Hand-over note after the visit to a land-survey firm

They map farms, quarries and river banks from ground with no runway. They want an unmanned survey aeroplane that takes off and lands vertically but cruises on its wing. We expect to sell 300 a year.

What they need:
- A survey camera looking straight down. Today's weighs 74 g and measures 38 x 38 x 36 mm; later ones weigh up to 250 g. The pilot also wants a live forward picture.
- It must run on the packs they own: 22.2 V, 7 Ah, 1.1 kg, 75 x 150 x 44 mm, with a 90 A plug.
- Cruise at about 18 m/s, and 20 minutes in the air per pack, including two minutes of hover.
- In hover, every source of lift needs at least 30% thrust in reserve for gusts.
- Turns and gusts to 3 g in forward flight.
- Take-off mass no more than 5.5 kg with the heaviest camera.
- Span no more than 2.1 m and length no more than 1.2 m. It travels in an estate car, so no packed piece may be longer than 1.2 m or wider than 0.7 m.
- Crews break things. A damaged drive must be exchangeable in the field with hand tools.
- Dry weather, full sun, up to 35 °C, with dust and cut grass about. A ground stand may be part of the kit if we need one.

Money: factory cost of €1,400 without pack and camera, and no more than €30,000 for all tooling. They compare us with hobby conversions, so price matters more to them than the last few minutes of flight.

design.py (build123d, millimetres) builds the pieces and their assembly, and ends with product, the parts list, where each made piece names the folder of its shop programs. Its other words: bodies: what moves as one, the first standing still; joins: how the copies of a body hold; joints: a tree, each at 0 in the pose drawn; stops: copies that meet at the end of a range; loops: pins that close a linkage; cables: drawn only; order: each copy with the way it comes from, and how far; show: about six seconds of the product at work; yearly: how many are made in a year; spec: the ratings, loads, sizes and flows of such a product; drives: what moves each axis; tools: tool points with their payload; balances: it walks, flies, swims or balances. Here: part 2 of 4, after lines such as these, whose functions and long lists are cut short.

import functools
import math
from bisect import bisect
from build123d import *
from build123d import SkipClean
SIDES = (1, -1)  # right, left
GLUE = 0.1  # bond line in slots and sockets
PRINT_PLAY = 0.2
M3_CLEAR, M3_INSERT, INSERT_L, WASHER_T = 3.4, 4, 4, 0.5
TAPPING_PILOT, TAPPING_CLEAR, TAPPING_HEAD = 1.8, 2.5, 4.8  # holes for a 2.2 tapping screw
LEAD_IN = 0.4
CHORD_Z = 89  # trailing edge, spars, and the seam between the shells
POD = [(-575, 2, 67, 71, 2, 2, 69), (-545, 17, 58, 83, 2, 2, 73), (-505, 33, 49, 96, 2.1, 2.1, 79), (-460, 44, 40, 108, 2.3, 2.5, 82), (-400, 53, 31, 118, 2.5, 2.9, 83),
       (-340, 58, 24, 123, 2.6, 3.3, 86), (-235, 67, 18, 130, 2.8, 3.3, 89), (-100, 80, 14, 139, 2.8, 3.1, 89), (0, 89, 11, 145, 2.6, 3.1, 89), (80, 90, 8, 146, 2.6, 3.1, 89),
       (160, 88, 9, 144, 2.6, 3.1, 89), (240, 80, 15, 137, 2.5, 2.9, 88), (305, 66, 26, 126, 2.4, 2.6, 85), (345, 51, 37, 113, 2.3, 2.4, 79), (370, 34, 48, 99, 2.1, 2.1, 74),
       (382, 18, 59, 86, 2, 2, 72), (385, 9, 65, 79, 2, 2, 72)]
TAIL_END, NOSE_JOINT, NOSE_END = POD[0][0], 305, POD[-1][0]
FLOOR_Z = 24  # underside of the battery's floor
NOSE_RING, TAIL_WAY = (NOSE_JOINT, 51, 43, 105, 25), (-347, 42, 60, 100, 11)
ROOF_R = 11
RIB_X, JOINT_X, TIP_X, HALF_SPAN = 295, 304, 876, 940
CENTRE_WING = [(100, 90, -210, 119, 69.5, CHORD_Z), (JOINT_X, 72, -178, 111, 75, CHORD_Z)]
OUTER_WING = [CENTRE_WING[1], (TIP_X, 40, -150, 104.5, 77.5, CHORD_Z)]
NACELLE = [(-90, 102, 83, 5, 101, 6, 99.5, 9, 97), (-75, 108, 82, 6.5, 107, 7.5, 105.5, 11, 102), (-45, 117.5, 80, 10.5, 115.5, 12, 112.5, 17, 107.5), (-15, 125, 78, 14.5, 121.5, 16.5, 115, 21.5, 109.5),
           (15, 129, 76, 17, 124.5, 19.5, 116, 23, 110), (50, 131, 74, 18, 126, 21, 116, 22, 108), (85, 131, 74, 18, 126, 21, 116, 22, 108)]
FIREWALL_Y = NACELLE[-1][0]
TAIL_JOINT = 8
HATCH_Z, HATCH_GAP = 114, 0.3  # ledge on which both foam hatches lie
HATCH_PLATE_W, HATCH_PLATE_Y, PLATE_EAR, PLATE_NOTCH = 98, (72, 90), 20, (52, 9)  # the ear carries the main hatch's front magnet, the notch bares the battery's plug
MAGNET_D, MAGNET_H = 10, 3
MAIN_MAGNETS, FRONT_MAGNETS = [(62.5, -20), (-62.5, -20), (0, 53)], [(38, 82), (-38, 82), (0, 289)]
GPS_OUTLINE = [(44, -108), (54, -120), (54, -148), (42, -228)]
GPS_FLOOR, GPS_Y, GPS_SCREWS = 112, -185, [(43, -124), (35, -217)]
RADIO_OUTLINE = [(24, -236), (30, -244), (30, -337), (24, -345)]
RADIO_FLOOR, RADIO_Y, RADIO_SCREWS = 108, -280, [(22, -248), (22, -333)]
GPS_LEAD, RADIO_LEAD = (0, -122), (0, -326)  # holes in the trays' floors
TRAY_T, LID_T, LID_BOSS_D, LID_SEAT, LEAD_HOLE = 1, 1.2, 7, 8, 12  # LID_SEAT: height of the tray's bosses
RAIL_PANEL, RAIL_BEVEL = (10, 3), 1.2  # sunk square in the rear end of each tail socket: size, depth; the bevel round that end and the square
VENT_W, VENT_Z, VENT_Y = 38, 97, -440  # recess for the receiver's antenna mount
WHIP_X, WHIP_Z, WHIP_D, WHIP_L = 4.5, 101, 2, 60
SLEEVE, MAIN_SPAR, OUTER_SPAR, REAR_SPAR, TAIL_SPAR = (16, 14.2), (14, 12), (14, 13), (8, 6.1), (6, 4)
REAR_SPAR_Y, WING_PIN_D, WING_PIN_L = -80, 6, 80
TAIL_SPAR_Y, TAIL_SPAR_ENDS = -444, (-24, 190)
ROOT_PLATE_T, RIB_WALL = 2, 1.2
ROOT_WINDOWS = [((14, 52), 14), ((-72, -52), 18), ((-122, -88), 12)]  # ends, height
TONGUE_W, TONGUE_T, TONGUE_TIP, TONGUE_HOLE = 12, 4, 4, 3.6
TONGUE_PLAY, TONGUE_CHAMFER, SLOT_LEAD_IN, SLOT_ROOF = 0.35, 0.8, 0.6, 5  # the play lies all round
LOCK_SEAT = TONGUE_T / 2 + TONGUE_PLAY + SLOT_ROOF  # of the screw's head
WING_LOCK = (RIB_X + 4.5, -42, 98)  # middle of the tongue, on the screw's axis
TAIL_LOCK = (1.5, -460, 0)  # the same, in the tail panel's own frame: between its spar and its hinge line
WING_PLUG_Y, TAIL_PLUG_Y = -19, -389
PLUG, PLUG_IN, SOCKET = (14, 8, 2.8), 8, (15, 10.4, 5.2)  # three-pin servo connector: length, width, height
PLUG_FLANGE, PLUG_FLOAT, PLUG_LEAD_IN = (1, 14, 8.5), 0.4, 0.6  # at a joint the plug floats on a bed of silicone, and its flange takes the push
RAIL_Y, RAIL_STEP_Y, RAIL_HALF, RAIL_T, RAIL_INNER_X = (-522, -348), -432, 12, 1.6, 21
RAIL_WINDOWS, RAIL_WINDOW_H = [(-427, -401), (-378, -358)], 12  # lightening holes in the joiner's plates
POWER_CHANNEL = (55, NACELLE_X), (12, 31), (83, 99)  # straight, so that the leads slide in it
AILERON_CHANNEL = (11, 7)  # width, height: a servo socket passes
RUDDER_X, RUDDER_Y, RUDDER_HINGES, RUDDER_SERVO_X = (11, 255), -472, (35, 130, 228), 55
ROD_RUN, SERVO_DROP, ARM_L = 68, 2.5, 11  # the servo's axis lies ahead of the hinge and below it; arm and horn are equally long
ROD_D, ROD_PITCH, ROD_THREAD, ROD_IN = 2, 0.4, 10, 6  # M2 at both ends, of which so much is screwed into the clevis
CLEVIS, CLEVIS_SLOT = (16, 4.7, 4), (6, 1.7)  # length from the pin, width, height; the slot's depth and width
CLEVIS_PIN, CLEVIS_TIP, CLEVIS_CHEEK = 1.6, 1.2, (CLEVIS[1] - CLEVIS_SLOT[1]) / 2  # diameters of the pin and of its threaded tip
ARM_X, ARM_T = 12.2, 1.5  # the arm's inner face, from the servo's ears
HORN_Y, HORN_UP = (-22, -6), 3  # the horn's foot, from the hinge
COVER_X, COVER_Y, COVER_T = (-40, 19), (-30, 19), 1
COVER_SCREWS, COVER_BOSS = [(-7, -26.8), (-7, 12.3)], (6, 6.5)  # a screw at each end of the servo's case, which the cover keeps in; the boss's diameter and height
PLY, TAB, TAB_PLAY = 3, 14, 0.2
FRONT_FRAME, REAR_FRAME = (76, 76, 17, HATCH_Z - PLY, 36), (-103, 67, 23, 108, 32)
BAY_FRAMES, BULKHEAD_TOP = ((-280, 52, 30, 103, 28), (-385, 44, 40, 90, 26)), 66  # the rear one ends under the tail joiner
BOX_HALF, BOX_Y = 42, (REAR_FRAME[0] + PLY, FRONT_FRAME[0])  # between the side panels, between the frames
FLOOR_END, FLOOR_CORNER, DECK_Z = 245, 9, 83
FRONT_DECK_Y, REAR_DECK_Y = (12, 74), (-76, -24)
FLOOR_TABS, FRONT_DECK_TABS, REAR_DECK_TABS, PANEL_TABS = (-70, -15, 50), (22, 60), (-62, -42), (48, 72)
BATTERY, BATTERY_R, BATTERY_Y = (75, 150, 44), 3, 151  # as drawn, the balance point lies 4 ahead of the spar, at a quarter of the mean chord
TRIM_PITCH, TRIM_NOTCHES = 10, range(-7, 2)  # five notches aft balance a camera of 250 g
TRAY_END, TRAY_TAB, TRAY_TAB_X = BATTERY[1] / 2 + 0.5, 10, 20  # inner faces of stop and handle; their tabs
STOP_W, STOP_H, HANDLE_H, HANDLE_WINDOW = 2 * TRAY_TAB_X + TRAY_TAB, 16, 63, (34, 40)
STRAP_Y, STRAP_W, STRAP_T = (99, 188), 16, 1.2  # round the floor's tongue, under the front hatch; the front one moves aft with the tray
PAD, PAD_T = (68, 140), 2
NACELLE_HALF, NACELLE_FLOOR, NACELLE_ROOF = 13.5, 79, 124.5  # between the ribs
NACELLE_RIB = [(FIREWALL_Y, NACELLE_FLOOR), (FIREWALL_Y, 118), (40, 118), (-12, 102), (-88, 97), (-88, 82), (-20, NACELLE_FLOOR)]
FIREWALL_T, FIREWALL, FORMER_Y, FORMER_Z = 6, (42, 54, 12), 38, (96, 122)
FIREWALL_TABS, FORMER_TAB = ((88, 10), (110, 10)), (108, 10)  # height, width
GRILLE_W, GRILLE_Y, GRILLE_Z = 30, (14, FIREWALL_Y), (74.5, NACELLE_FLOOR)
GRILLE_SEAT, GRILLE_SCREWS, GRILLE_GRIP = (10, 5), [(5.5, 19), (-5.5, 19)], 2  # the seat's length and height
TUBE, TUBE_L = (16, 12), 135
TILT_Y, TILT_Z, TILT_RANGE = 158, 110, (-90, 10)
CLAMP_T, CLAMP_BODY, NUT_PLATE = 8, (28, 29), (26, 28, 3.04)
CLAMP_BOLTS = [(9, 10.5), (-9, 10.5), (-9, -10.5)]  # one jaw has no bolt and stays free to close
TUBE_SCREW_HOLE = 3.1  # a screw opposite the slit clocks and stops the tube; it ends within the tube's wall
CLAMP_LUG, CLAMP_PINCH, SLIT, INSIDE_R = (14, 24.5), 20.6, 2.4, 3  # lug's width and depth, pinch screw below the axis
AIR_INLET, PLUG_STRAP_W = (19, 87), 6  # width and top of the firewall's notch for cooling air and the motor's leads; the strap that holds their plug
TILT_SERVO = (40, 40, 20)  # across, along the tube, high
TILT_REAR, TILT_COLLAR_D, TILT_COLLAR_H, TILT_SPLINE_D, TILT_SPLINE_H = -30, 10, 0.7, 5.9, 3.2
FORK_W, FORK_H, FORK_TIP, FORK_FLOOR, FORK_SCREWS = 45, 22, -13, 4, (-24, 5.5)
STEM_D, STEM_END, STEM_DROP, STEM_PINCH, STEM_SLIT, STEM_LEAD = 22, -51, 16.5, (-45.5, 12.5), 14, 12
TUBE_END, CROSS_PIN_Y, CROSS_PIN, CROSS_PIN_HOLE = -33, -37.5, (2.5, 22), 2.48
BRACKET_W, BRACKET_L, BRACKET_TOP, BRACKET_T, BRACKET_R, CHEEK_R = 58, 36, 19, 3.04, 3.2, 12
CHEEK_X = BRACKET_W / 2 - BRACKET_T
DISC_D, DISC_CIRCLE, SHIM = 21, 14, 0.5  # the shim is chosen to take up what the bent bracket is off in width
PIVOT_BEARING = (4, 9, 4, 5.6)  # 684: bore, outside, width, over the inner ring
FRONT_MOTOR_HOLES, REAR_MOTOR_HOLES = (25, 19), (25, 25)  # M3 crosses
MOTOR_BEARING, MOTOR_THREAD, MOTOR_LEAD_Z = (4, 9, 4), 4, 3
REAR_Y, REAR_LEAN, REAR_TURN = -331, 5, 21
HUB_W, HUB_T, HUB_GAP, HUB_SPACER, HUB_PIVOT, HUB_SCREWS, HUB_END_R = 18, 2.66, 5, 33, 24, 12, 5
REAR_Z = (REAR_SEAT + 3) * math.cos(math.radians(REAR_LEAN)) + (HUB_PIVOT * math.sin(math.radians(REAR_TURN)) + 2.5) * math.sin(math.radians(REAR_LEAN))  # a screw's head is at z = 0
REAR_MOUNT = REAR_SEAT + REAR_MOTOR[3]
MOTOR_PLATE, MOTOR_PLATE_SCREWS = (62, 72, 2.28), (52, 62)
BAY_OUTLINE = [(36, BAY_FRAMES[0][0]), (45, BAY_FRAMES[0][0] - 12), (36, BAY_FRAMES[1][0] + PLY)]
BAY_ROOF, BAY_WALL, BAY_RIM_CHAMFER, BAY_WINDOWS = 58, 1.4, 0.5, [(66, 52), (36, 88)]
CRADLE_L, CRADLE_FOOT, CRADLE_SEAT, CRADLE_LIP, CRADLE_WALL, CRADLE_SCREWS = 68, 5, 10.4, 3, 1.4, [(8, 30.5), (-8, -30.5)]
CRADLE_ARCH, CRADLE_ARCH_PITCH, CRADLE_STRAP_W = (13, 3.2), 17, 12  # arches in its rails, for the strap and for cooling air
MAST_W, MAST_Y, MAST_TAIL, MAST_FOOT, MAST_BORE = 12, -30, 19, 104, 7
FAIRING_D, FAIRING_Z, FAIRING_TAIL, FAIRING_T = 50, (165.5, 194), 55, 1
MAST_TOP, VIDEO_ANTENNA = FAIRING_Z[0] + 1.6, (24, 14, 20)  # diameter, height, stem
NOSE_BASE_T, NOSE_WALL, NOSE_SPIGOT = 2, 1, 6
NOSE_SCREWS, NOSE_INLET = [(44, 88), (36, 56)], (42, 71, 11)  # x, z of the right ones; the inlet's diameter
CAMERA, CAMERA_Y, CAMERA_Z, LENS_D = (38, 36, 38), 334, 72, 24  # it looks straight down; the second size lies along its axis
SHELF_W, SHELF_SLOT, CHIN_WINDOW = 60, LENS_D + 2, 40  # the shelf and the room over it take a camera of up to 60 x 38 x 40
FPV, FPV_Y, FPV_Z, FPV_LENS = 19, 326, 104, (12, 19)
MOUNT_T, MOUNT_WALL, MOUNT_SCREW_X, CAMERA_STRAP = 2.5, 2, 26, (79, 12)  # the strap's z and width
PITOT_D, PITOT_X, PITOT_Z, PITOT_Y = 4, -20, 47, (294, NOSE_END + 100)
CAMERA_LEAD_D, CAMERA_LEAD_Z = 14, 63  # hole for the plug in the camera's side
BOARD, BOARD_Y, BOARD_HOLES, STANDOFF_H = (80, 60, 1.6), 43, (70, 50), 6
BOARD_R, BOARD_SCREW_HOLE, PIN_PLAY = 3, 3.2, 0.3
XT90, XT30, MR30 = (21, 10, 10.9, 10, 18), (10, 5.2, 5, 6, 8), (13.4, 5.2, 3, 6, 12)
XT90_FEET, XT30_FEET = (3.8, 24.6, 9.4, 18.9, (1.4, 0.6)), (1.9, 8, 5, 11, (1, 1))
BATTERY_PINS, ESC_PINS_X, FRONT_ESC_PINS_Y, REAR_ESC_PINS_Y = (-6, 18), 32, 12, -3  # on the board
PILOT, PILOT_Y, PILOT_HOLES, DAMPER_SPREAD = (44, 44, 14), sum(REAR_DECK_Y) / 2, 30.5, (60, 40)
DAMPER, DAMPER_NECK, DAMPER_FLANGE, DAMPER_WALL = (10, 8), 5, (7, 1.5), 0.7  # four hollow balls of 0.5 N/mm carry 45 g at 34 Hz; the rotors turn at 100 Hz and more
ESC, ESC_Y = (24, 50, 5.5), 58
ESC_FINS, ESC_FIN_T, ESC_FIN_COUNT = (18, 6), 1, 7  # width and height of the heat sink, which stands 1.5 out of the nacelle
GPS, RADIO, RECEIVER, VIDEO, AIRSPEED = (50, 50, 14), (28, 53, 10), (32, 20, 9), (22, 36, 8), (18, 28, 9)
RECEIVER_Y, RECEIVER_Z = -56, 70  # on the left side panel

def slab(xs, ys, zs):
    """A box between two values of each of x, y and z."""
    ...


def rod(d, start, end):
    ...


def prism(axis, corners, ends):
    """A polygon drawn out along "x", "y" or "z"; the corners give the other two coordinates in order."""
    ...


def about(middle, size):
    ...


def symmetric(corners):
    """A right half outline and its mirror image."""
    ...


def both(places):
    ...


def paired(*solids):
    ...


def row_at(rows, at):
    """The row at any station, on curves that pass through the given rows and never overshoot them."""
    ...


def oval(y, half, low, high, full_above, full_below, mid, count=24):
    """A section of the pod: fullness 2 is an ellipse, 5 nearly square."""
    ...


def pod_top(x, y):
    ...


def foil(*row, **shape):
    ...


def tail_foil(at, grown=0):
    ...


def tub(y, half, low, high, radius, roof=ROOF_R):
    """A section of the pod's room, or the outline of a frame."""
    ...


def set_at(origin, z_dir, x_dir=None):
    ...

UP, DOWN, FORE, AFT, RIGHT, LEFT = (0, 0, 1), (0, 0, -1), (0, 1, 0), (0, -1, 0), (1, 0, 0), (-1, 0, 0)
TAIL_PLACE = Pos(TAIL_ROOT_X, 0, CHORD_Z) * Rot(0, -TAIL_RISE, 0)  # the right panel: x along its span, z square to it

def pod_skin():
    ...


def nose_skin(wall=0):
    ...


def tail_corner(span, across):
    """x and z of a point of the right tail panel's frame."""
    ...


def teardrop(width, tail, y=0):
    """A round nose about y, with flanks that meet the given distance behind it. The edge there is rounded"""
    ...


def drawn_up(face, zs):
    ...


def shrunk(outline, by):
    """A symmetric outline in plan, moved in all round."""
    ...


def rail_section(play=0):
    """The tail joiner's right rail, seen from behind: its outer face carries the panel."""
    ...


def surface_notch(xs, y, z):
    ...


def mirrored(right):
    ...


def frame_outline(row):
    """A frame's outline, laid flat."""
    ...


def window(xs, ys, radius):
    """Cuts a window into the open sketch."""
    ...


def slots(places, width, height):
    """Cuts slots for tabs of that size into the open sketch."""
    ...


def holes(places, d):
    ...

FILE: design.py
def four(width, length, y=0):
    return both([(width / 2, y + length / 2), (width / 2, y - length / 2)])


def tabbed_plate(ys, tabs):
    """Draws a plate that spans between the side panels into the open sketch."""
    with Locations((0, sum(ys) / 2)):
        Rectangle(2 * BOX_HALF, ys[1] - ys[0])
    with Locations(*[(0, y) for y in tabs]):
        Rectangle(2 * (BOX_HALF + PLY), TAB)


PANEL_SLOTS = both([(BOX_HALF + PLY / 2, z) for z in PANEL_TABS])


def make_front_frame():
    with BuildPart() as frame:
        with BuildSketch():
            add(frame_outline(FRONT_FRAME))
            window(about(0, BATTERY[0] + 3), (FLOOR_Z, 106), 1.5)  # the battery, its floor and its socket pass through
            for side in SIDES:
                window((side * 50, side * 68), (46, 100), 8)
            slots(PANEL_SLOTS, PLY, TAB)
        extrude(amount=PLY)
    return frame.part


def make_rear_frame():
    with BuildPart() as frame:
        with BuildSketch():
            add(frame_outline(REAR_FRAME))
            window((-37, 37), (32, 103.5), 5)
            for side in SIDES:
                window((side * 50, side * 61), (52, 98), 5)
            slots(PANEL_SLOTS, PLY, TAB)
        extrude(amount=PLY)
    return frame.part


def bay_frame(row, above, below):
    """The bay is glued to it between the two windows, which are given by their half width and their ends in z."""
    with BuildPart() as frame:
        with BuildSketch():
            add(frame_outline(row))
            for half, zs in (above, below):
                window((-half, half), zs, 4)
        extrude(amount=PLY)
    return frame.part


def make_front_bay_frame():
    _, half, low, high, _ = BAY_FRAMES[0]
    return bay_frame(BAY_FRAMES[0], (half - 9, (BAY_ROOF + 2, high - 7)), (28, (low + 7, BAY_ROOF - 7)))


def make_rear_bay_frame():
    _, half, low, high, _ = BAY_FRAMES[1]
    return bay_frame(BAY_FRAMES[1], (half + 10, (BULKHEAD_TOP, high + 10)), (22, (low + 7, BULKHEAD_TOP - 10)))


def make_side_panel():
    top = DECK_Z + 3 * PLY
    with BuildPart() as panel:
        with BuildSketch():
            with Locations((sum(BOX_Y) / 2, (FLOOR_Z + top) / 2)):
                Rectangle(BOX_Y[1] - BOX_Y[0], top - FLOOR_Z)
            with Locations(*[(sum(BOX_Y) / 2, z) for z in PANEL_TABS]):
                Rectangle(BOX_Y[1] - BOX_Y[0] + 2 * PLY, TAB)
            for y, d in ((0, SLEEVE[0]), (REAR_SPAR_Y, REAR_SPAR[0])):  # eyes that seat the wing
                with Locations((y, CHORD_Z)):
                    Circle(d / 2 + 5)
                holes([(y, CHORD_Z)], d + GLUE)
            slots([(y, FLOOR_Z + PLY / 2) for y in FLOOR_TABS], TAB, PLY)
            slots([(y, DECK_Z + PLY / 2) for y in (*FRONT_DECK_TABS, *REAR_DECK_TABS)], TAB, PLY)
            for ys, high in (((-90, -36), RECEIVER_Z - RECEIVER[1] / 2), ((-28, 18), 73), ((26, 67), 73)):
                window(ys, (35, high), 10)
        extrude(amount=PLY)
    return panel.part


TRAY_TABS = both([(TRAY_TAB_X, TRAY_END + PLY / 2)])  # the handle's, from the battery's middle


def make_battery_floor():
    with BuildPart() as floor:
        with BuildSketch():
            tabbed_plate(BOX_Y, FLOOR_TABS)
            half = BATTERY[0] / 2  # the straps go round this tongue
            Polygon(*symmetric([(half, BOX_Y[1]), (half, FLOOR_END - 2 * FLOOR_CORNER), (half - FLOOR_CORNER, FLOOR_END)]), align=None)
            slots([(x, BATTERY_Y + y + notch * TRIM_PITCH) for x, y in TRAY_TABS for notch in TRIM_NOTCHES], TRAY_TAB, PLY)
            for half, ys in ((34, (-93, -54)), (30, (-46, -4)), (30, (4, 70)), (28, (84, 148)), (9, (156, 236))):
                window((-half, half), ys, 8)
        extrude(amount=PLY)
    return floor.part


def make_battery_tray():
    with BuildPart() as tray:  # about the battery's middle
        with BuildSketch():
            RectangleRounded(BATTERY[0], 2 * (TRAY_END + 3 * PLY), 8)  # the round corners lead it into the frame
            slots([(x, side * y) for x, y in TRAY_TABS for side in SIDES], TRAY_TAB, PLY)
            for side in SIDES:
                window((-26, 26), (side * 7, side * 66), 10)
        extrude(amount=PLY)
    return tray.part


def tray_wall(height, tab_length):
    """Draws a wall that stands on the tray into the open sketch."""
    with Locations((0, height / 2)):
        RectangleRounded(STOP_W, height, 5)
    Rectangle(STOP_W, height / 2, align=(Align.CENTER, Align.MIN))
    with Locations(*both([(TRAY_TAB_X, -tab_length / 2)])):
        Rectangle(TRAY_TAB, tab_length)


def make_battery_stop():
    with BuildPart() as stop:
        with BuildSketch():
            tray_wall(STOP_H, PLY)
        extrude(amount=PLY)
    return stop.part


def make_battery_handle():
    with BuildPart() as handle:  # the battery's leads and a finger pass through it
        with BuildSketch():
            tray_wall(HANDLE_H, 2 * PLY)
            window(about(0, HANDLE_WINDOW[0]), (STOP_H, STOP_H + HANDLE_WINDOW[1]), 8)
        extrude(amount=PLY)
    return handle.part


def make_front_deck():
    with BuildPart() as deck:
        with BuildSketch():
            tabbed_plate(FRONT_DECK_Y, FRONT_DECK_TABS)
            holes(four(*BOARD_HOLES, BOARD_Y), M3_CLEAR)
            window((-26, 26), about(BOARD_Y, 42), 8)
        extrude(amount=PLY)
    return deck.part


def make_rear_deck():
    with BuildPart() as deck:
        with BuildSketch():
            tabbed_plate(REAR_DECK_Y, REAR_DECK_TABS)
            holes(four(*DAMPER_SPREAD, PILOT_Y), DAMPER_NECK)
            window((-22, 22), about(PILOT_Y, 36), 8)
        extrude(amount=PLY)
    return deck.part


def make_autopilot_tray():
    with BuildPart() as tray:
        with BuildSketch():
            RectangleRounded(DAMPER_SPREAD[0] + 11, DAMPER_SPREAD[1] + 11, 5)
            holes(four(*DAMPER_SPREAD), DAMPER_NECK)
            holes(four(PILOT_HOLES, PILOT_HOLES), M3_CLEAR)
            holes([(0, 0)], 24)
        extrude(amount=PLY)
    return tray.part


def make_hatch_plate():
    with BuildPart() as plate:
        with BuildSketch():
            with Locations((0, sum(HATCH_PLATE_Y) / 2)):
                RectangleRounded(HATCH_PLATE_W, HATCH_PLATE_Y[1] - HATCH_PLATE_Y[0], 2)
            with Locations((0, (HATCH_PLATE_Y[0] + MAIN_MAGNETS[2][1]) / 2)):
                SlotCenterToCenter(HATCH_PLATE_Y[0] - MAIN_MAGNETS[2][1], PLATE_EAR, rotation=90)
            holes([MAIN_MAGNETS[2], *FRONT_MAGNETS[:2]], MAGNET_D + GLUE)
            window(about(0, PLATE_NOTCH[0]), about(HATCH_PLATE_Y[1], 2 * PLATE_NOTCH[1]), 4)
        extrude(amount=PLY)
    return plate.part


def make_nacelle_rib():
    with BuildPart() as rib:
        with BuildSketch():
            Polygon(*NACELLE_RIB, align=None)
            for z, width in FIREWALL_TABS:
                with Locations((FIREWALL_Y, z)):
                    Rectangle(2 * FIREWALL_T, width)
            holes([(0, CHORD_Z)], SLEEVE[0] + GLUE)
            holes([(REAR_SPAR_Y, CHORD_Z)], REAR_SPAR[0] + GLUE)
            slots([(FORMER_Y + PLY / 2, FORMER_TAB[0])], PLY, FORMER_TAB[1])
            window((13, 29), (POWER_CHANNEL[2][0] + 0.5, POWER_CHANNEL[2][1] - 1), 2)
            window(about(WING_PLUG_Y, AILERON_CHANNEL[0]), about(CHORD_Z, AILERON_CHANNEL[1]), 3)
            window((50, 76), (90, 110), 7)
            window((-68, -32), (86, 94), 3.5)
        extrude(amount=PLY)
    return rib.part


def make_firewall():
    width, height, radius = FIREWALL
    with BuildPart() as firewall:  # two are glued together for each nacelle
        with BuildSketch():
            with Locations((0, (NACELLE[-1][1] + NACELLE[-1][2]) / 2)):
                RectangleRounded(width, height, radius)
            holes([(0, TILT_Z)], TUBE[0] + 0.3)
            holes([(-x, TILT_Z + z) for x, z in CLAMP_BOLTS], M3_CLEAR)
            for z, tab in FIREWALL_TABS:
                slots(both([(NACELLE_HALF + PLY / 2, z)]), PLY, tab)
            window(about(0, AIR_INLET[0]), (GRILLE_Z[0] - 5, AIR_INLET[1]), 2)  # open below: the controller drops out with its leads and their socket
        extrude(amount=PLY)
    return firewall.part


def make_tube_former():
    with BuildPart() as former:
        with BuildSketch():
            with Locations((0, sum(FORMER_Z) / 2)):
                Rectangle(2 * NACELLE_HALF, FORMER_Z[1] - FORMER_Z[0])
            with Locations((0, FORMER_TAB[0])):
                Rectangle(2 * (NACELLE_HALF + PLY), FORMER_TAB[1])
            holes([(0, TILT_Z)], TUBE[0] + 0.2)
        extrude(amount=PLY)
    return former.part


def make_battery_pad():
    with BuildPart() as pad:  # foam tape, sticky on both faces: each battery keeps its own tray
        with BuildSketch():
            RectangleRounded(*PAD, 5)
        extrude(amount=PAD_T)
    return pad.part


def make_servo_cover():
    with BuildPart() as cover:  # about the servo's ears and axis
        with BuildSketch():
            with Locations((sum(COVER_X) / 2, sum(COVER_Y) / 2)):
                RectangleRounded(COVER_X[1] - COVER_X[0] - 2 * PRINT_PLAY, COVER_Y[1] - COVER_Y[0] - 2 * PRINT_PLAY, 2)
            window(about(ARM_X + ARM_T / 2, 4), (-8, 8), 1.5)
            holes(COVER_SCREWS, TAPPING_CLEAR)
        extrude(amount=COVER_T / 2, both=True)
    return cover.part


# ---------------------------------------------------------------- printed pieces


def plug_window(x_ends, y, z, size, play=PRINT_PLAY):
    return slab(x_ends, about(y, size[1] + play), about(z, size[2] + play))


def floating_seat(joint, y, z):
    """A root plate's window, which lets the socket at the extension's other end pass, with the recess for the plug's flange."""
    return [plug_window((joint - 1, joint + ROOT_PLATE_T + 1), y, z, SOCKET, 2 * PRINT_PLAY), plug_window((joint - 1, joint + PLUG_FLANGE[0]), y, z, PLUG_FLANGE, 2 * PLUG_FLOAT)]


def root_windows():
    """Lightening holes, alike in the joint rib and the root plate."""
    with BuildSketch(Plane.YZ.offset(JOINT_X)) as windows:
        for ys, height in ROOT_WINDOWS:
            with Locations((sum(ys) / 2, CHORD_Z + 2)):
                SlotOverall(ys[1] - ys[0], height)
    return windows.sketch


def tongue(lock, joint):
    """The root plate's tongue, with the hole for the lock screw."""
    x, y, z = lock
    block = slab((x - TONGUE_TIP, joint + 1), about(y, TONGUE_W), about(z, TONGUE_T))
    return block.chamfer(TONGUE_CHAMFER, None, block.edges().group_by(Axis.X)[0]).cut(rod(TONGUE_HOLE, (x, y, z - 10), (x, y, z + 10)))


def lock_cuts(lock, joint):
    """The tongue's slot with its lead-in, the insert's seat in the roof, and the way for the screw."""
    x, y, z = lock

    def mouth(at, play):
        return Wire.make_rect(TONGUE_W + 2 * play, TONGUE_T + 2 * play, Plane((at, y, z), FORE, RIGHT))

    flare = Solid.make_loft([mouth(joint - SLOT_LEAD_IN, TONGUE_PLAY), mouth(joint, TONGUE_PLAY + SLOT_LEAD_IN)], ruled=True)
    return [Solid.extrude(Face(mouth(joint, TONGUE_PLAY)), (x - TONGUE_TIP - 0.6 - joint, 0, 0)), flare,
            rod(M3_CLEAR, (x, y, z - 7), (x, y, z)), rod(M3_INSERT, (x, y, z), (x, y, z + LOCK_SEAT)), rod(6.2, (x, y, z + LOCK_SEAT), (x, y, z + 30))]


def lead_in(d, mouth, way):
    return Solid.make_cone(d / 2 + LEAD_IN, d / 2, LEAD_IN, Plane(mouth, z_dir=way))


@functools.cache
def make_right_joint_rib():
    ends = (RIB_X - 1, JOINT_X + 1)
    _, nose, tail, top, bottom, mid = row_at(CENTRE_WING, JOINT_X)
    with BuildPart() as inside:  # hollow toward the foam
        add(Solid.extrude(Face(foil(ends[0], nose - 2 * RIB_WALL, tail + 18, top - RIB_WALL, bottom + RIB_WALL, mid, edge=1)), (JOINT_X - RIB_WALL - ends[0], 0, 0)))
        for y, d in ((0, SLEEVE[0]), (REAR_SPAR_Y, REAR_SPAR[0])):  # a collar and a web for each spar
            add([rod(d + 4.5, (ends[0], y, CHORD_Z), (ends[1], y, CHORD_Z)), slab(ends, about(y, 2 * RIB_WALL), (60, 120))], mode=Mode.SUBTRACT)
        add([slab(ends, about(WING_LOCK[1], TONGUE_W + 4), (CHORD_Z + 3, 120)), slab(ends, about(WING_PLUG_Y, SOCKET[1] + 3), about(CHORD_Z, SOCKET[2] + 3))], mode=Mode.SUBTRACT)
    with BuildPart() as rib:
        loft([Face(foil(*row_at(CENTRE_WING, x))) for x in (RIB_X, JOINT_X)], ruled=True)
        add(inside.part, mode=Mode.SUBTRACT)
        add([rod(d + PRINT_PLAY, (ends[0], y, CHORD_Z), (ends[1], y, CHORD_Z)) for y, d in ((0, SLEEVE[0]), (REAR_SPAR_Y, REAR_SPAR[0]))], mode=Mode.SUBTRACT)
        add([lead_in(d + PRINT_PLAY, (RIB_X, y, CHORD_Z), RIGHT) for y, d in ((0, SLEEVE[0]), (REAR_SPAR_Y, REAR_SPAR[0]))], mode=Mode.SUBTRACT)
        add([plug_window(ends, WING_PLUG_Y, CHORD_Z, SOCKET), *lock_cuts(WING_LOCK, JOINT_X)], mode=Mode.SUBTRACT)
        extrude(root_windows(), -RIB_WALL, mode=Mode.SUBTRACT)
    return rib.part


@functools.cache
def make_right_root_plate():
    ends = (JOINT_X - 1, JOINT_X + ROOT_PLATE_T + 1)
    with BuildPart() as plate:
        loft([Face(foil(*row_at(OUTER_WING, x))) for x in (JOINT_X, JOINT_X + ROOT_PLATE_T)], ruled=True)
        add(tongue(WING_LOCK, JOINT_X))
        add([rod(d + PRINT_PLAY, (ends[0], y, CHORD_Z), (ends[1], y, CHORD_Z)) for y, d in ((0, SLEEVE[0]), (REAR_SPAR_Y, WING_PIN_D))], mode=Mode.SUBTRACT)
        add(floating_seat(JOINT_X, WING_PLUG_Y, CHORD_Z), mode=Mode.SUBTRACT)
        extrude(root_windows(), ROOT_PLATE_T, mode=Mode.SUBTRACT)
    return plate.part


def make_left_joint_rib():
    return mirrored(make_right_joint_rib())


def make_left_root_plate():
    return mirrored(make_right_root_plate())


def make_tail_root_plate():
    ends = (TAIL_JOINT - 1, TAIL_JOINT + ROOT_PLATE_T + 1)
    with BuildPart() as plate:
        extrude(Face(tail_foil(TAIL_JOINT)), ROOT_PLATE_T, dir=RIGHT)
        add(surface_notch((0, RUDDER_X[1]), RUDDER_Y, 0), mode=Mode.SUBTRACT)  # it ends with the foam that it is glued to
        add(tongue(TAIL_LOCK, TAIL_JOINT))
        add([rod(TAIL_SPAR[0] + PRINT_PLAY, (ends[0], TAIL_SPAR_Y, 0), (ends[1], TAIL_SPAR_Y, 0)), *floating_seat(TAIL_JOINT, TAIL_PLUG_Y, 0)], mode=Mode.SUBTRACT)
    return plate.part


def make_tail_joiner():
    across, bore = about(0, 2 * RAIL_HALF), TAIL_SPAR[0] + PRINT_PLAY
    plates = [slab((TAIL_JOINT - RAIL_T, TAIL_JOINT), (RAIL_STEP_Y - 1, RAIL_Y[1]), across), slab((0, TAIL_JOINT), about(TAIL_PLUG_Y, SOCKET[1] + 3), about(0, SOCKET[2] + 3))]
    # The spar's socket is a web from the rail's floor to its roof, so that the spar can't split its mouth between the layers
    bosses = [slab((-4.5, TAIL_JOINT), about(TAIL_LOCK[1], TONGUE_W + 4), (-5, RAIL_HALF)), slab((-20, TAIL_JOINT), about(TAIL_SPAR_Y, bore + 3), across)]
    section = [tail_corner(TAIL_JOINT + 1, RAIL_HALF - RIB_WALL), *rail_section(-RIB_WALL)[1:3], tail_corner(RIB_WALL - 8, RIB_WALL - RAIL_HALF), tail_corner(TAIL_JOINT + 1, RIB_WALL - RAIL_HALF)]
    hollow = prism("y", section, (RAIL_Y[0] + RAIL_PANEL[1] + RIB_WALL, RAIL_STEP_Y - RIB_WALL)).cut(*(TAIL_PLACE * boss for boss in bosses))
    ways = [rod(bore, (TAIL_SPAR_ENDS[0] - 0.5, TAIL_SPAR_Y, 0), (TAIL_JOINT + 1, TAIL_SPAR_Y, 0)), lead_in(bore, (TAIL_JOINT, TAIL_SPAR_Y, 0), LEFT),
            plug_window((-1, TAIL_JOINT + 1), TAIL_PLUG_Y, 0, SOCKET), *lock_cuts(TAIL_LOCK, TAIL_JOINT)]
    end_panel = slab(about(0, RAIL_PANEL[0]), (RAIL_Y[0] - 1, RAIL_Y[0] + RAIL_PANEL[1]), about(0, RAIL_PANEL[0]))
    with BuildPart() as joiner:
        add(paired(prism("y", rail_section(), (RAIL_Y[0], RAIL_STEP_Y))))  # the rails' rear ends stand out of the tail cone
        for plate in plates:
            add(paired(TAIL_PLACE * plate))
        add(prism("y", symmetric([(RAIL_INNER_X + 5, 92), (RAIL_INNER_X + 5, 77), (12, 70)]), about(TAIL_SPAR_Y, bore + 3)))  # takes both spars
        add(slab(about(0, 2 * tail_corner(TAIL_JOINT - 1, -8)[0] - 2), (RAIL_Y[1] - 4, RAIL_Y[1]), (84, 89)))
        add(paired(hollow, *(TAIL_PLACE * slab((0, TAIL_JOINT + 1), ys, about(0, RAIL_WINDOW_H)) for ys in RAIL_WINDOWS)), mode=Mode.SUBTRACT)
        add(paired(*(TAIL_PLACE * cut for cut in (*ways, end_panel))), mode=Mode.SUBTRACT)
        chamfer(joiner.edges().group_by(Axis.Y)[0], RAIL_BEVEL)
    return joiner.part


REAR_PLACE = Pos(0, REAR_Y, REAR_Z) * Rot(-REAR_LEAN, 0, 0)  # z up along the rotor's axis
PLATE_TOP = REAR_MOUNT + MOTOR_PLATE[2]


def make_rear_bay():
    seats = (PLATE_TOP, PLATE_TOP + 15)
    with BuildPart() as inside:
        add(drawn_up(shrunk(BAY_OUTLINE, BAY_WALL), (0, BAY_ROOF - BAY_WALL)))
        add([REAR_PLACE * rod(9, (*at, seats[0]), (*at, seats[1])) for at in four(*MOTOR_PLATE_SCREWS)], mode=Mode.SUBTRACT)
        add([REAR_PLACE * slab((x, 2 * x), about(y, 4), seats) for x, y in four(*MOTOR_PLATE_SCREWS)], mode=Mode.SUBTRACT)  # webs from the bosses to the walls
    with BuildPart() as bay:
        add(drawn_up(shrunk(BAY_OUTLINE, 0), (0, BAY_ROOF)))
        add(pod_skin(), mode=Mode.INTERSECT)  # the rim is flush with the belly
        add(inside.part, mode=Mode.SUBTRACT)
        chamfer(bay.faces().filter_by(GeomType.BSPLINE).sort_by(Axis.Z)[0].inner_wires()[0].edges(), BAY_RIM_CHAMFER)  # no nozzle lays a feather edge
        add([REAR_PLACE * rod(M3_INSERT, (*at, seats[0]), (*at, seats[1])) for at in four(*MOTOR_PLATE_SCREWS)], mode=Mode.SUBTRACT)
        with BuildSketch(Plane.XY.offset(BAY_ROOF)):  # the speed controller passes it with its cradle and its leads, and lies in the air that leaves the pod
            for size, y in zip(BAY_WINDOWS, (REAR_Y + (BAY_ROOF - REAR_Z) * math.tan(math.radians(REAR_LEAN)), REAR_Y - 2)):
                with Locations((0, y)):
                    RectangleRounded(*size, 3)
        extrude(amount=-BAY_WALL, mode=Mode.SUBTRACT)
    return bay.part


CRADLE_W = ESC[0] + 2 * (PRINT_PLAY + CRADLE_WALL)


def make_controller_cradle():
    width, length = (size + 2 * PRINT_PLAY for size in ESC[:2])
    with BuildPart() as cradle:  # z = 0 lies on the motor plate
        with BuildSketch():
            RectangleRounded(CRADLE_W, CRADLE_L, 3)
            holes(CRADLE_SCREWS, TAPPING_PILOT)
        extrude(amount=CRADLE_FOOT)
        with BuildSketch():
            Rectangle(CRADLE_W, length + 2 * CRADLE_WALL)
        extrude(amount=CRADLE_SEAT + CRADLE_LIP)
        with BuildSketch(Plane.XY.offset(CRADLE_SEAT)):  # the controller's seat
            Rectangle(width, length)
        extrude(amount=CRADLE_LIP, mode=Mode.SUBTRACT)
        with BuildSketch():  # open between the rails, for the fins and the leads
            Rectangle(ESC_FINS[0] + 4 * PRINT_PLAY, length + 2 * CRADLE_WALL)
        extrude(amount=CRADLE_SEAT + CRADLE_LIP, mode=Mode.SUBTRACT)
        with BuildSketch():
            with GridLocations(1, CRADLE_ARCH_PITCH, 1, 3):
                Rectangle(CRADLE_W, CRADLE_ARCH[0])
        extrude(amount=CRADLE_ARCH[1], mode=Mode.SUBTRACT)
    return cradle.part


def tray(outline, floor, screws, lead, windows):
    with BuildPart() as piece:
        add(drawn_up(shrunk(outline, PRINT_PLAY), (floor, floor + LID_SEAT - 0.3)))
        add(drawn_up(shrunk(outline, PRINT_PLAY + TRAY_T), (floor + TRAY_T, floor + LID_SEAT)), mode=Mode.SUBTRACT)
        with BuildSketch(Plane.XY.offset(floor)):
            with Locations(*both(screws)):
                Circle(LID_BOSS_D / 2)
        extrude(amount=LID_SEAT)
        with Locations(*[(*at, floor + LID_SEAT) for at in both(screws)]):
            Hole(TAPPING_PILOT / 2, LID_SEAT - TRAY_T)
        with Locations((*lead, floor + TRAY_T)):
            Hole(LEAD_HOLE / 2, TRAY_T)
        with BuildSketch(Plane.XY.offset(floor)):  # lightening windows
            for x, y, *size in windows:
                with Locations((x, y)):
                    RectangleRounded(*size, 4)
        extrude(amount=TRAY_T, mode=Mode.SUBTRACT)
    return piece.part

def lid(outline, floor, screws):
    seat = floor + LID_SEAT
    with BuildPart() as inside:
        add(drawn_up(shrunk(outline, HATCH_GAP + TRAY_T), (seat - 1, 160)))
        add([rod(LID_BOSS_D, (*at, seat - 2), (*at, 161)) for at in both(screws)], mode=Mode.SUBTRACT)
        add(Pos(0, 0, -LID_T) * pod_skin(), mode=Mode.INTERSECT)
    with BuildPart() as piece:
        add(drawn_up(shrunk(outline, HATCH_GAP), (seat, 160)))
        add(pod_skin(), mode=Mode.INTERSECT)
        add(inside.part, mode=Mode.SUBTRACT)
        with Locations(*[(*at, 160) for at in both(screws)]):
            CounterBoreHole(TAPPING_CLEAR / 2, TAPPING_HEAD / 2, 160 - seat - LID_T, 160 - seat)
    return piece.part


def make_satellite_tray():
    return tray(GPS_OUTLINE, GPS_FLOOR, GPS_SCREWS, GPS_LEAD, [(0, GPS_Y, 26, 26), (0, -145, 90, 22), *both([(23, -121, 24, 16), (35, -183, 14, 44)])])


def make_satellite_hatch():
    return lid(GPS_OUTLINE, GPS_FLOOR, GPS_SCREWS)


def make_telemetry_tray():
    return tray(RADIO_OUTLINE, RADIO_FLOOR, RADIO_SCREWS, RADIO_LEAD, both([(20.5, -290, 10, 68)]))


def make_telemetry_hatch():
    return lid(RADIO_OUTLINE, RADIO_FLOOR, RADIO_SCREWS)


def make_antenna_mount():
    half = VENT_W / 2 - 2
    with BuildPart() as mount:
        with BuildSketch(Plane.XY.offset(VENT_Z)):  # a wedge that points aft
            Polygon(*symmetric([(0, VENT_Y - 14), (half, VENT_Y - 3), (half, VENT_Y)]), align=None)
        extrude(amount=pod_top(half, VENT_Y) - VENT_Z, dir=UP)
        with BuildSketch(Plane.XY.offset(VENT_Z)):
            with Locations((0, VENT_Y - 15)):
                RectangleRounded(2 * WHIP_X + 7, 26, 3)
        extrude(amount=2 * (WHIP_Z - VENT_Z))
        add(paired(rod(WHIP_D + PRINT_PLAY, (WHIP_X, VENT_Y + 1, WHIP_Z), (WHIP_X, VENT_Y - 40, WHIP_Z))), mode=Mode.SUBTRACT)
    return mount.part


def fairing_outline(inset):
    return teardrop(FAIRING_D - 2 * inset, FAIRING_TAIL * (1 - 2 * inset / FAIRING_D))


def make_antenna_mast():
    with BuildPart() as mast:
        add(drawn_up(teardrop(MAST_W, MAST_TAIL), (MAST_FOOT, MAST_TOP)))
        add(drawn_up(fairing_outline(FAIRING_T + GLUE), (FAIRING_Z[0], MAST_TOP)))  # the fairing's floor
        with Locations((0, 0, MAST_TOP)):
            Hole(MAST_BORE / 2, MAST_TOP - MAST_FOOT)
    return mast.part


def make_antenna_fairing():
    with BuildPart() as fairing:
        add(drawn_up(fairing_outline(0), FAIRING_Z))
        add(drawn_up(fairing_outline(FAIRING_T), (FAIRING_Z[0], FAIRING_Z[1] - FAIRING_T)), mode=Mode.SUBTRACT)
    return fairing.part


def make_grille():
    length, middle = GRILLE_Y[1] - GRILLE_Y[0] - 2 * PRINT_PLAY, sum(GRILLE_Y) / 2
    (low, high), outlet = GRILLE_Z, GRILLE_Y[0] + GRILLE_SEAT[0] + 1
    with BuildPart() as grille:  # a hatch that bears on the nacelle's ribs; the speed controller is stuck on it, with its fins in the open air
        with BuildSketch(Plane.XY.offset(low)):
            with Locations((0, middle)):
                RectangleRounded(GRILLE_W, length, 1)
            window(about(0, ESC_FINS[0] + 2 * PRINT_PLAY), (outlet, GRILLE_Y[1] + 5), 2)  # air from the firewall's notch leaves behind the fins
        extrude(amount=high - low)
        with Locations(*[set_at((*at, low), DOWN) for at in GRILLE_SCREWS]):
            CounterBoreHole(TAPPING_CLEAR / 2, TAPPING_HEAD / 2, high - GRILLE_GRIP - low)
    return grille.part


def make_grille_seat():
    with BuildPart() as seat:  # between the nacelle's ribs
        with BuildSketch(Plane.XY.offset(GRILLE_Z[1])):
            with Locations((0, GRILLE_SCREWS[0][1])):
                Rectangle(2 * NACELLE_HALF, GRILLE_SEAT[0])
            holes(GRILLE_SCREWS, TAPPING_PILOT)
        extrude(amount=GRILLE_SEAT[1])
    return seat.part


def make_cover_boss():
    with BuildPart() as boss:  # takes a servo cover's screw in the foam
        with BuildSketch():
            Circle(COVER_BOSS[0] / 2)
            holes([(0, 0)], TAPPING_PILOT)
        extrude(amount=COVER_BOSS[1])
    return boss.part


def make_horn():
    eye = 2.2
    with BuildPart() as horn:  # about the hinge: x forward, y up
        with BuildSketch():
            Polygon((HORN_Y[0], HORN_UP), (HORN_Y[0], -6), (-1, -ARM_L - eye + 0.3), (0, -ARM_L + eye - 0.1), (HORN_Y[1], -8), (HORN_Y[1], HORN_UP), align=None)
            with Locations((0, -ARM_L)):
                Circle(eye)
                Circle((CLEVIS_PIN + PRINT_PLAY) / 2, mode=Mode.SUBTRACT)
        extrude(amount=ARM_T / 2, both=True)
    return horn.part


NOSE_SEAT = NOSE_JOINT + NOSE_BASE_T
BASE_INSERTS = both([*NOSE_SCREWS, (MOUNT_SCREW_X, CAMERA_Z)])


def make_nose_base():
    _, half, low, high, radius = NOSE_RING
    back = NOSE_JOINT - NOSE_SPIGOT
    ring = [Solid.extrude(Face(tub(back, half - t, low + t, high - t, radius - t, ROOF_R - t)), (0, NOSE_SPIGOT, 0)) for t in (PRINT_PLAY, PRINT_PLAY + NOSE_WALL)]
    with BuildPart() as base:
        extrude(Face(oval(*row_at(POD, NOSE_SEAT))), NOSE_BASE_T, dir=AFT)
        add(ring[0].cut(ring[1]))
        add([rod(8, (x, back + 2, z), (x, NOSE_JOINT + 1, z)) for x, z in BASE_INSERTS])
        add(rod(PITOT_D + 2.8, (PITOT_X, back, PITOT_Z), (PITOT_X, NOSE_JOINT + 1, PITOT_Z)))
        with BuildSketch(Plane.XZ.offset(-NOSE_SEAT - 20)):
            with Locations(*BASE_INSERTS):
                Circle(M3_INSERT / 2)
            with Locations(*both([NOSE_INLET[:2]])):
                Circle(NOSE_INLET[2] / 2)
            with Locations((PITOT_X, PITOT_Z)):
                Circle((PITOT_D + PRINT_PLAY) / 2)
            with Locations((0, 97)):
                RectangleRounded(56, 9, 4)
            with Locations((0, CAMERA_Z)):
                Circle(16)
            with Locations((0, 115), (0, 35)):  # lightening holes
                SlotOverall(56, 8)
        extrude(amount=40, mode=Mode.SUBTRACT)
    return base.part


def make_nose_cover():
    far = NOSE_END + 5
    with BuildPart() as inside:
        add(nose_skin(NOSE_WALL))
        add([rod(8.6, (x, NOSE_JOINT - 1, z), (x, far, z)) for x, z in both(NOSE_SCREWS)], mode=Mode.SUBTRACT)
    with BuildPart() as cover:
        add(nose_skin())
        split(bisect_by=Plane.XZ.offset(-NOSE_SEAT), keep=Keep.BOTTOM)
        add(inside.part, mode=Mode.SUBTRACT)
        with BuildSketch(Plane.XZ.offset(-far)):  # the flight camera's window, the pitot tube's hole and two air inlets
            for x, z, d in [(0, FPV_Z, FPV_LENS[0] + 4), (PITOT_X, PITOT_Z, PITOT_D + 0.6), *both([NOSE_INLET])]:
                with Locations((x, z)):
                    Circle(d / 2)
        extrude(amount=far - NOSE_SEAT - 25, mode=Mode.SUBTRACT)
        with BuildSketch():  # the survey camera's window
            with Locations((0, CAMERA_Y)):
                Circle(CHIN_WINDOW / 2)
        extrude(amount=PITOT_Z, mode=Mode.SUBTRACT)
        with Locations(*[set_at((x, far, z), FORE) for x, z in both(NOSE_SCREWS)]):
            CounterBoreHole(M3_CLEAR / 2, 3.2, far - NOSE_SEAT - 3, far - NOSE_SEAT)
    return cover.part


CAMERA_FLOOR, CAMERA_TOP = about(CAMERA_Z, CAMERA[1])
CAMERA_BACK, CAMERA_FRONT = about(CAMERA_Y, CAMERA[2])


def make_camera_mount():
    wall, zs = CAMERA_BACK - MOUNT_WALL, (CAMERA_FLOOR - MOUNT_T, CAMERA_TOP)
    with BuildPart() as mount:
        with BuildSketch(Plane.XZ.offset(-NOSE_SEAT)):
            with Locations((0, CAMERA_Z)):
                SlotCenterToCenter(2 * MOUNT_SCREW_X, 10)
            holes(both([(MOUNT_SCREW_X, CAMERA_Z)]), M3_CLEAR)
        extrude(amount=-MOUNT_T - 0.5)
        add(slab(about(0, CAMERA[0]), (NOSE_SEAT, CAMERA_BACK), zs))
        add(slab(about(0, CAMERA[0] - 2 * MOUNT_WALL), (NOSE_JOINT, wall), (CAMERA_FLOOR, CAMERA_TOP - MOUNT_WALL)), mode=Mode.SUBTRACT)
        add(rod(CAMERA_LEAD_D, (0, NOSE_SEAT, CAMERA_LEAD_Z), (0, CAMERA_BACK, CAMERA_LEAD_Z)), mode=Mode.SUBTRACT)
        add(slab(about(0, SHELF_W), (wall - STRAP_T - 0.5, wall), about(CAMERA_STRAP[0], CAMERA_STRAP[1] + 1)), mode=Mode.SUBTRACT)  # the strap passes behind the wall
        with BuildSketch(Plane.XY.offset(zs[0])):  # shelf; the lens slides in from the front
            Polygon(*symmetric([(CAMERA[0] / 2, NOSE_SEAT), (SHELF_W / 2, CAMERA_BACK + 3), (SHELF_W / 2, CAMERA_FRONT - 6), (SHELF_W / 2 - 6, CAMERA_FRONT)]), align=None)
            with Locations((0, CAMERA_FRONT)):
                SlotCenterToCenter(CAMERA[2], SHELF_SLOT, rotation=90, mode=Mode.SUBTRACT)
        extrude(amount=MOUNT_T)
        with BuildSketch(Plane.YZ.offset(FPV / 2)) as ear:
            Polygon((NOSE_SEAT, CAMERA_TOP), (CAMERA_BACK, CAMERA_TOP), (CAMERA_BACK, FPV_Z - FPV / 2), (FPV_Y, FPV_Z - 4.5), (FPV_Y, FPV_Z + 4.5), (NOSE_SEAT, FPV_Z - 4.5), align=None)
            with Locations((FPV_Y, FPV_Z)):
                Circle(4.5)
                Circle(1.15, mode=Mode.SUBTRACT)
        add(paired(Solid.extrude(ear.sketch.face(), (MOUNT_WALL, 0, 0))))
    return mount.part


# ---------------------------------------------------------------- machined and bent pieces

CLAMP_BORE = TUBE[0] + 0.03


def clamp_outline():
    (width, height), (lug, depth) = CLAMP_BODY, CLAMP_LUG
    with BuildSketch() as outline:
        RectangleRounded(width, height, 4)
        Rectangle(lug, depth, align=(Align.CENTER, Align.MAX))
        fillet(outline.vertices().filter_by(lambda v: abs(abs(v.X) - lug / 2) < 0.01 and abs(v.Y + height / 2) < 0.01), INSIDE_R - 0.1)
        fillet(outline.vertices().group_by(Axis.Y)[0], 1)
    return outline.sketch


def make_tube_clamp():
    lug = CLAMP_LUG[0] / 2
    with BuildPart() as clamp:
        extrude(clamp_outline(), CLAMP_T)
        with Locations((0, 0, CLAMP_T)):
            CounterSinkHole(CLAMP_BORE / 2, CLAMP_BORE / 2 + LEAD_IN, counter_sink_angle=90)
            with Locations(*CLAMP_BOLTS):
                Hole(M3_CLEAR / 2)
        add(slab(about(0, SLIT), (-30, 0), (0, CLAMP_T)), mode=Mode.SUBTRACT)
        with Locations(set_at((lug, -CLAMP_PINCH, CLAMP_T / 2), RIGHT)):
            CounterBoreHole(1.5, M3_CLEAR / 2, lug, 2 * lug)
        add(rod(3, (0, 0, CLAMP_T / 2), (0, CLAMP_BODY[1], CLAMP_T / 2)), mode=Mode.SUBTRACT)
    return clamp.part


def nut_plate_outline():
    with BuildSketch() as outline:
        RectangleRounded(*NUT_PLATE[:2], 3)
        holes([(0, 0)], TUBE[0] + 0.8)
    return outline.sketch


def make_nut_plate():
    with BuildPart() as plate:  # behind the firewall, so that the clamp comes off from outside
        extrude(nut_plate_outline(), NUT_PLATE[2])
        with Locations(*CLAMP_BOLTS):
            Hole(1.5)
    return plate.part


def fork_outline():
    """The adapter's plate, seen along the tube."""
    with BuildSketch() as outline:
        Polygon(*symmetric([(STEM_D / 2, -STEM_DROP), (FORK_W / 2, -FORK_H / 2), (FORK_W / 2, FORK_H / 2)]), align=None)
        fillet(outline.vertices().filter_by(lambda v: v.Y > -STEM_DROP + 1), 1)
    return outline.sketch


def stem_outline():
    with BuildSketch() as outline:
        Circle(STEM_D / 2)
        Rectangle(STEM_D, STEM_DROP, align=(Align.CENTER, Align.MAX))
    return outline.sketch


def make_servo_adapter():
    plate = TILT_REAR - FORK_FLOOR
    with BuildPart() as adapter:  # about the pivot
        extrude(Plane.XZ.offset(-FORK_TIP) * fork_outline(), FORK_TIP - plate, dir=AFT)
        extrude(Plane.XZ.offset(-plate) * stem_outline(), plate - STEM_END, dir=AFT)
        add(slab(about(0, TILT_SERVO[0] + GLUE), (TILT_REAR, 0), (-20, 20)), mode=Mode.SUBTRACT)
        with Locations(set_at((0, STEM_END, 0), AFT)):
            CounterSinkHole(CLAMP_BORE / 2, CLAMP_BORE / 2 + LEAD_IN, TUBE_END - STEM_END, counter_sink_angle=90)
            Hole(STEM_LEAD / 2, 30)  # the servo's lead runs through the tube
        add(slab(about(0, SLIT), (STEM_END, STEM_END + STEM_SLIT), (-20, 0)), mode=Mode.SUBTRACT)
        with Locations(set_at((STEM_D / 2, STEM_PINCH[0], -STEM_PINCH[1]), RIGHT)):
            CounterBoreHole(1.5, M3_CLEAR / 2, STEM_D / 2, STEM_D)
        with BuildSketch(Plane.YZ):
            with Locations((CROSS_PIN_Y, 0)):
                Circle(CROSS_PIN_HOLE / 2)
            with Locations(*[(FORK_SCREWS[0], side * FORK_SCREWS[1]) for side in SIDES]):
                Circle(M3_CLEAR / 2)
        extrude(amount=FORK_W, both=True, mode=Mode.SUBTRACT)
    return adapter.part


DISC_HOLES = [(DISC_CIRCLE / 2 * math.cos(a), DISC_CIRCLE / 2 * math.sin(a)) for a in map(math.radians, range(45, 360, 90))]
CHEEK_HOLE, SHAFT_HOLE, CHEEK_SHOULDER = 6.5, 9, 4


def cross(sizes):
    return [(sizes[0] / 2, 0), (0, sizes[1] / 2), (-sizes[0] / 2, 0), (0, -sizes[1] / 2)]


def cheek_outline():
    """A cheek of the bracket, about the pivot, up to its top."""
    with BuildSketch() as outline:
        with BuildLine():
            flank = Vector(BRACKET_L / 2, CHEEK_SHOULDER)
            touch = (flank * (CHEEK_R / flank.length)).rotate(Axis.Z, -math.degrees(math.acos(CHEEK_R / flank.length)))
            Polyline((touch.X, touch.Y), *symmetric([(flank.X, flank.Y), (flank.X, BRACKET_TOP)]), (-touch.X, touch.Y))
            ThreePointArc((-touch.X, touch.Y), (0, -CHEEK_R), (touch.X, touch.Y))
        make_face()
        holes([(0, 0)], CHEEK_HOLE)
        holes(DISC_HOLES, M3_CLEAR)
    return outline.sketch


def make_tilt_bracket():
    with BuildPart() as bracket:  # about the pivot
        with BuildSketch(Plane.XZ) as section:
            for inset, mode in ((0, Mode.ADD), (BRACKET_T, Mode.SUBTRACT)):
                with Locations((0, BRACKET_TOP - inset)):
                    RectangleRounded(BRACKET_W - 2 * inset, 60 + inset, BRACKET_R + BRACKET_T - inset, align=(Align.CENTER, Align.MAX), mode=mode)
        extrude(amount=BRACKET_L / 2, both=True)
        extrude(Plane.YZ * cheek_outline(), BRACKET_W, both=True, mode=Mode.INTERSECT)
        with Locations((0, 0, BRACKET_TOP)):
            Hole(SHAFT_HOLE / 2, BRACKET_T)
            with Locations(*cross(FRONT_MOTOR_HOLES)):  # 19 x 25 motor cross
                Hole(M3_CLEAR / 2, BRACKET_T)
    return bracket.part


BEARING_X = TILT_SERVO[0] / 2 + SHIM  # inner face of the pivot bearing
IDLER_T, IDLER_SEAT_D, IDLER_HOLE, IDLER_CHAMFER = CHEEK_X - BEARING_X, PIVOT_BEARING[1] - 0.01, 7, 0.3


def make_idler_disc():
    with BuildPart() as disc:  # z = 0 lies on the bracket's cheek
        with BuildSketch(Plane.XZ):
            r, seat, floor = DISC_D / 2, IDLER_SEAT_D / 2, IDLER_T - PIVOT_BEARING[2]
            Polygon((IDLER_HOLE / 2, 0), (r, 0), (r, IDLER_T - LEAD_IN), (r - LEAD_IN, IDLER_T), (seat + IDLER_CHAMFER, IDLER_T), (seat, IDLER_T - IDLER_CHAMFER), (seat, floor), (IDLER_HOLE / 2, floor), align=None)
        revolve(axis=Axis.Z)
        with Locations(*DISC_HOLES):
            Hole(1.5)
    return disc.part


def hub_outline():
    with BuildSketch() as outline:
        with BuildLine():
            corner = Vector(HUB_SPACER / 2 - HUB_PIVOT, HUB_W / 2)
            touch = Vector(HUB_PIVOT, 0) + (corner * (HUB_END_R / corner.length)).rotate(Axis.Z, -math.degrees(math.acos(HUB_END_R / corner.length)))
            for side in SIDES:
                Polyline(*[(x, side * y) for x, y in symmetric([(touch.X, touch.Y), (HUB_SPACER / 2, HUB_W / 2)])])
                ThreePointArc((side * touch.X, touch.Y), (side * (HUB_PIVOT + HUB_END_R), 0), (side * touch.X, -touch.Y))
        make_face()
    return outline.sketch


HUB_HOLES, HUB_HOLE_D, HUB_PILOT_D = both([(HUB_SCREWS / 2, 0), (HUB_PIVOT, 0)]), 3.2, 4.1


def make_upper_hub():
    with BuildPart() as hub:  # z = 0 lies on the motor's bell; the spacer's corners stop the blades
        extrude(hub_outline(), HUB_T, dir=UP)
        with BuildSketch(Plane.XY.offset(HUB_T)):
            Rectangle(HUB_SPACER, HUB_W)
        extrude(amount=HUB_GAP)
        Hole(HUB_PILOT_D / 2)
        with Locations(*HUB_HOLES):
            Hole(HUB_HOLE_D / 2)
    return hub.part


def make_lower_hub():
    with BuildPart() as hub:
        extrude(hub_outline(), HUB_T, dir=UP)
        with Locations(*HUB_HOLES):
            Hole(HUB_HOLE_D / 2)
    return hub.part


PLATE_VENTS, PLATE_VENT_D = four(26, 38), 15


def make_rear_motor_plate():
    with BuildPart() as plate:
        with BuildSketch():
            RectangleRounded(*MOTOR_PLATE[:2], 5)
            holes([*cross(REAR_MOTOR_HOLES), *four(*MOTOR_PLATE_SCREWS)], M3_CLEAR)
            holes([(0, 0)], SHAFT_HOLE)
            holes(PLATE_VENTS, PLATE_VENT_D)
            holes(CRADLE_SCREWS, TAPPING_CLEAR)
        extrude(amount=MOTOR_PLATE[2])
    return plate.part


ROD_SPAN, ROD_START = math.hypot(ROD_RUN, SERVO_DROP), CLEVIS[0] - ROD_IN  # from pin to pin, and from a pin to the rod's end
ROD_L = round(ROD_SPAN - 2 * ROD_START)


def make_pushrod():
    with BuildPart() as pushrod:
        with BuildSketch():
            Circle(ROD_D / 2)
        extrude(amount=ROD_L)
    return pushrod.part


# Sockets on the power board: place of the pins' middle, the way the mouth faces in degrees from +x, the size and the feet
BOARD_SOCKETS = [(BATTERY_PINS, 90, XT90, XT90_FEET), ((ESC_PINS_X, FRONT_ESC_PINS_Y), 0, XT30, XT30_FEET), ((-ESC_PINS_X, FRONT_ESC_PINS_Y), 180, XT30, XT30_FEET),
                 ((ESC_PINS_X, REAR_ESC_PINS_Y), 0, XT30, XT30_FEET)]


def pole_y(size, pole):
    """Where an XT plug's plus (1) or minus (-1) lies: seen from above with the mouth toward +x, plus is on the right."""
    return -pole * size[2] / 2


def make_power_board():
    with BuildPart() as board:
        with BuildSketch():
            RectangleRounded(*BOARD[:2], BOARD_R)
            holes(four(*BOARD_HOLES), BOARD_SCREW_HOLE)
            for at, turn, size, (hole, _, ahead, apart, leg) in BOARD_SOCKETS:
                with Locations(Location(at, turn)):
                    holes([(0, pole_y(size, pole)) for pole in SIDES], hole)
                    with Locations(*[(ahead, y) for y in about(0, apart)]):
                        if leg[0] > leg[1]:
                            SlotOverall(*leg, mode=Mode.SUBTRACT)
                        else:
                            Circle(leg[0] / 2, mode=Mode.SUBTRACT)
        extrude(amount=BOARD[2])
    return board.part


# ---------------------------------------------------------------- bought units; their gears and electronics are not drawn singly


def tube(sizes, length):
    with BuildPart() as piece:
        with BuildSketch():
            Circle(sizes[0] / 2)
            if sizes[1]:
                Circle(sizes[1] / 2, mode=Mode.SUBTRACT)
        extrude(amount=length)
    return piece.part


def turned(corners):
    with BuildPart() as piece:
        with BuildSketch(Plane.XZ):
            Polygon(*corners, align=None)
        revolve(axis=Axis.Z)
    return piece.part


def pin(d, length, edge=0.2):
    return turned([(0, 0), (d / 2 - edge, 0), (d / 2, edge), (d / 2, length - edge), (d / 2 - edge, length), (0, length)])


def make_motor_tube():
    clamp = TILT_Y + TUBE_END - FIREWALL_Y - FIREWALL_T - CLAMP_T / 2
    with BuildPart() as piece:  # z = 0 in the adapter; the holes for pin and screw are drilled in one jig
        add(tube(TUBE, TUBE_L))
        add(rod(CROSS_PIN[0], (-10, 0, TUBE_END - CROSS_PIN_Y), (10, 0, TUBE_END - CROSS_PIN_Y)), mode=Mode.SUBTRACT)
        add(rod(TUBE_SCREW_HOLE, (0, 0, clamp), (0, 10, clamp)), mode=Mode.SUBTRACT)
    return piece.part


MOTOR_TUBE_D, MOTOR_LEAD_OUT, CIRCLIP_H = 12, 3, 1.3


def bearing_seats(motor):
    return CIRCLIP_H, motor[2] - 1.5 - MOTOR_BEARING[2]


def motor_base(motor, screws):
    d, height, wall_top = motor[:3]
    with BuildPart() as base:
        with BuildSketch(Plane.XZ):
            Polygon((0, 0), (d / 2 - 2, 0), (d / 2 - 2, 2), (d / 2, MOTOR_THREAD), (d / 2, height), (d / 2 - 1.2, height), (d / 2 - 1.2, MOTOR_THREAD), (MOTOR_TUBE_D / 2, MOTOR_THREAD),
                    (MOTOR_TUBE_D / 2, wall_top - 1.5), (0, wall_top - 1.5), align=None)
        revolve(axis=Axis.Z)
        with PolarLocations(d / 2 - 6.2, 4, 45):  # cooling openings
            Hole(3.6)
        with Locations((0, d / 2, MOTOR_LEAD_Z)):  # sleeve of the three leads
            Box(10, 2 * MOTOR_LEAD_OUT, 3.6)
        with Locations(*cross(screws)):
            Hole(1.5, MOTOR_THREAD)
        Hole(MOTOR_BEARING[1] / 2 - 1)
        low, high = bearing_seats(motor)
        add([rod(MOTOR_BEARING[1], (0, 0, a), (0, 0, b)) for a, b in ((0, low + MOTOR_BEARING[2]), (high, wall_top))], mode=Mode.SUBTRACT)
    return base.part


def motor_stator(motor, teeth=12):
    _, height, wall_top, _, _, d, stack = motor
    with BuildPart() as stator:
        with BuildSketch(Plane.XY.offset((height + wall_top) / 2)):  # laminations
            Circle(d / 2)
            Circle(d / 2 - 1.2, mode=Mode.SUBTRACT)
            with PolarLocations(d / 2, teeth, 180 / teeth):
                Rectangle(4, 1.6, mode=Mode.SUBTRACT)
            with PolarLocations(d / 4, teeth):
                Rectangle(d / 2 - 1, 2)
            Circle(MOTOR_TUBE_D / 2 + 1.8)
            Circle(MOTOR_TUBE_D / 2, mode=Mode.SUBTRACT)
        extrude(amount=stack / 2, both=True)
        with BuildSketch(Plane.XY.offset((height + wall_top) / 2)):  # coils
            with PolarLocations((MOTOR_TUBE_D + d) / 4 + 0.3, teeth):
                Rectangle((d - MOTOR_TUBE_D) / 2 - 3.6, 3.8)
        extrude(amount=stack / 2 + 2, both=True)
    return stator.part
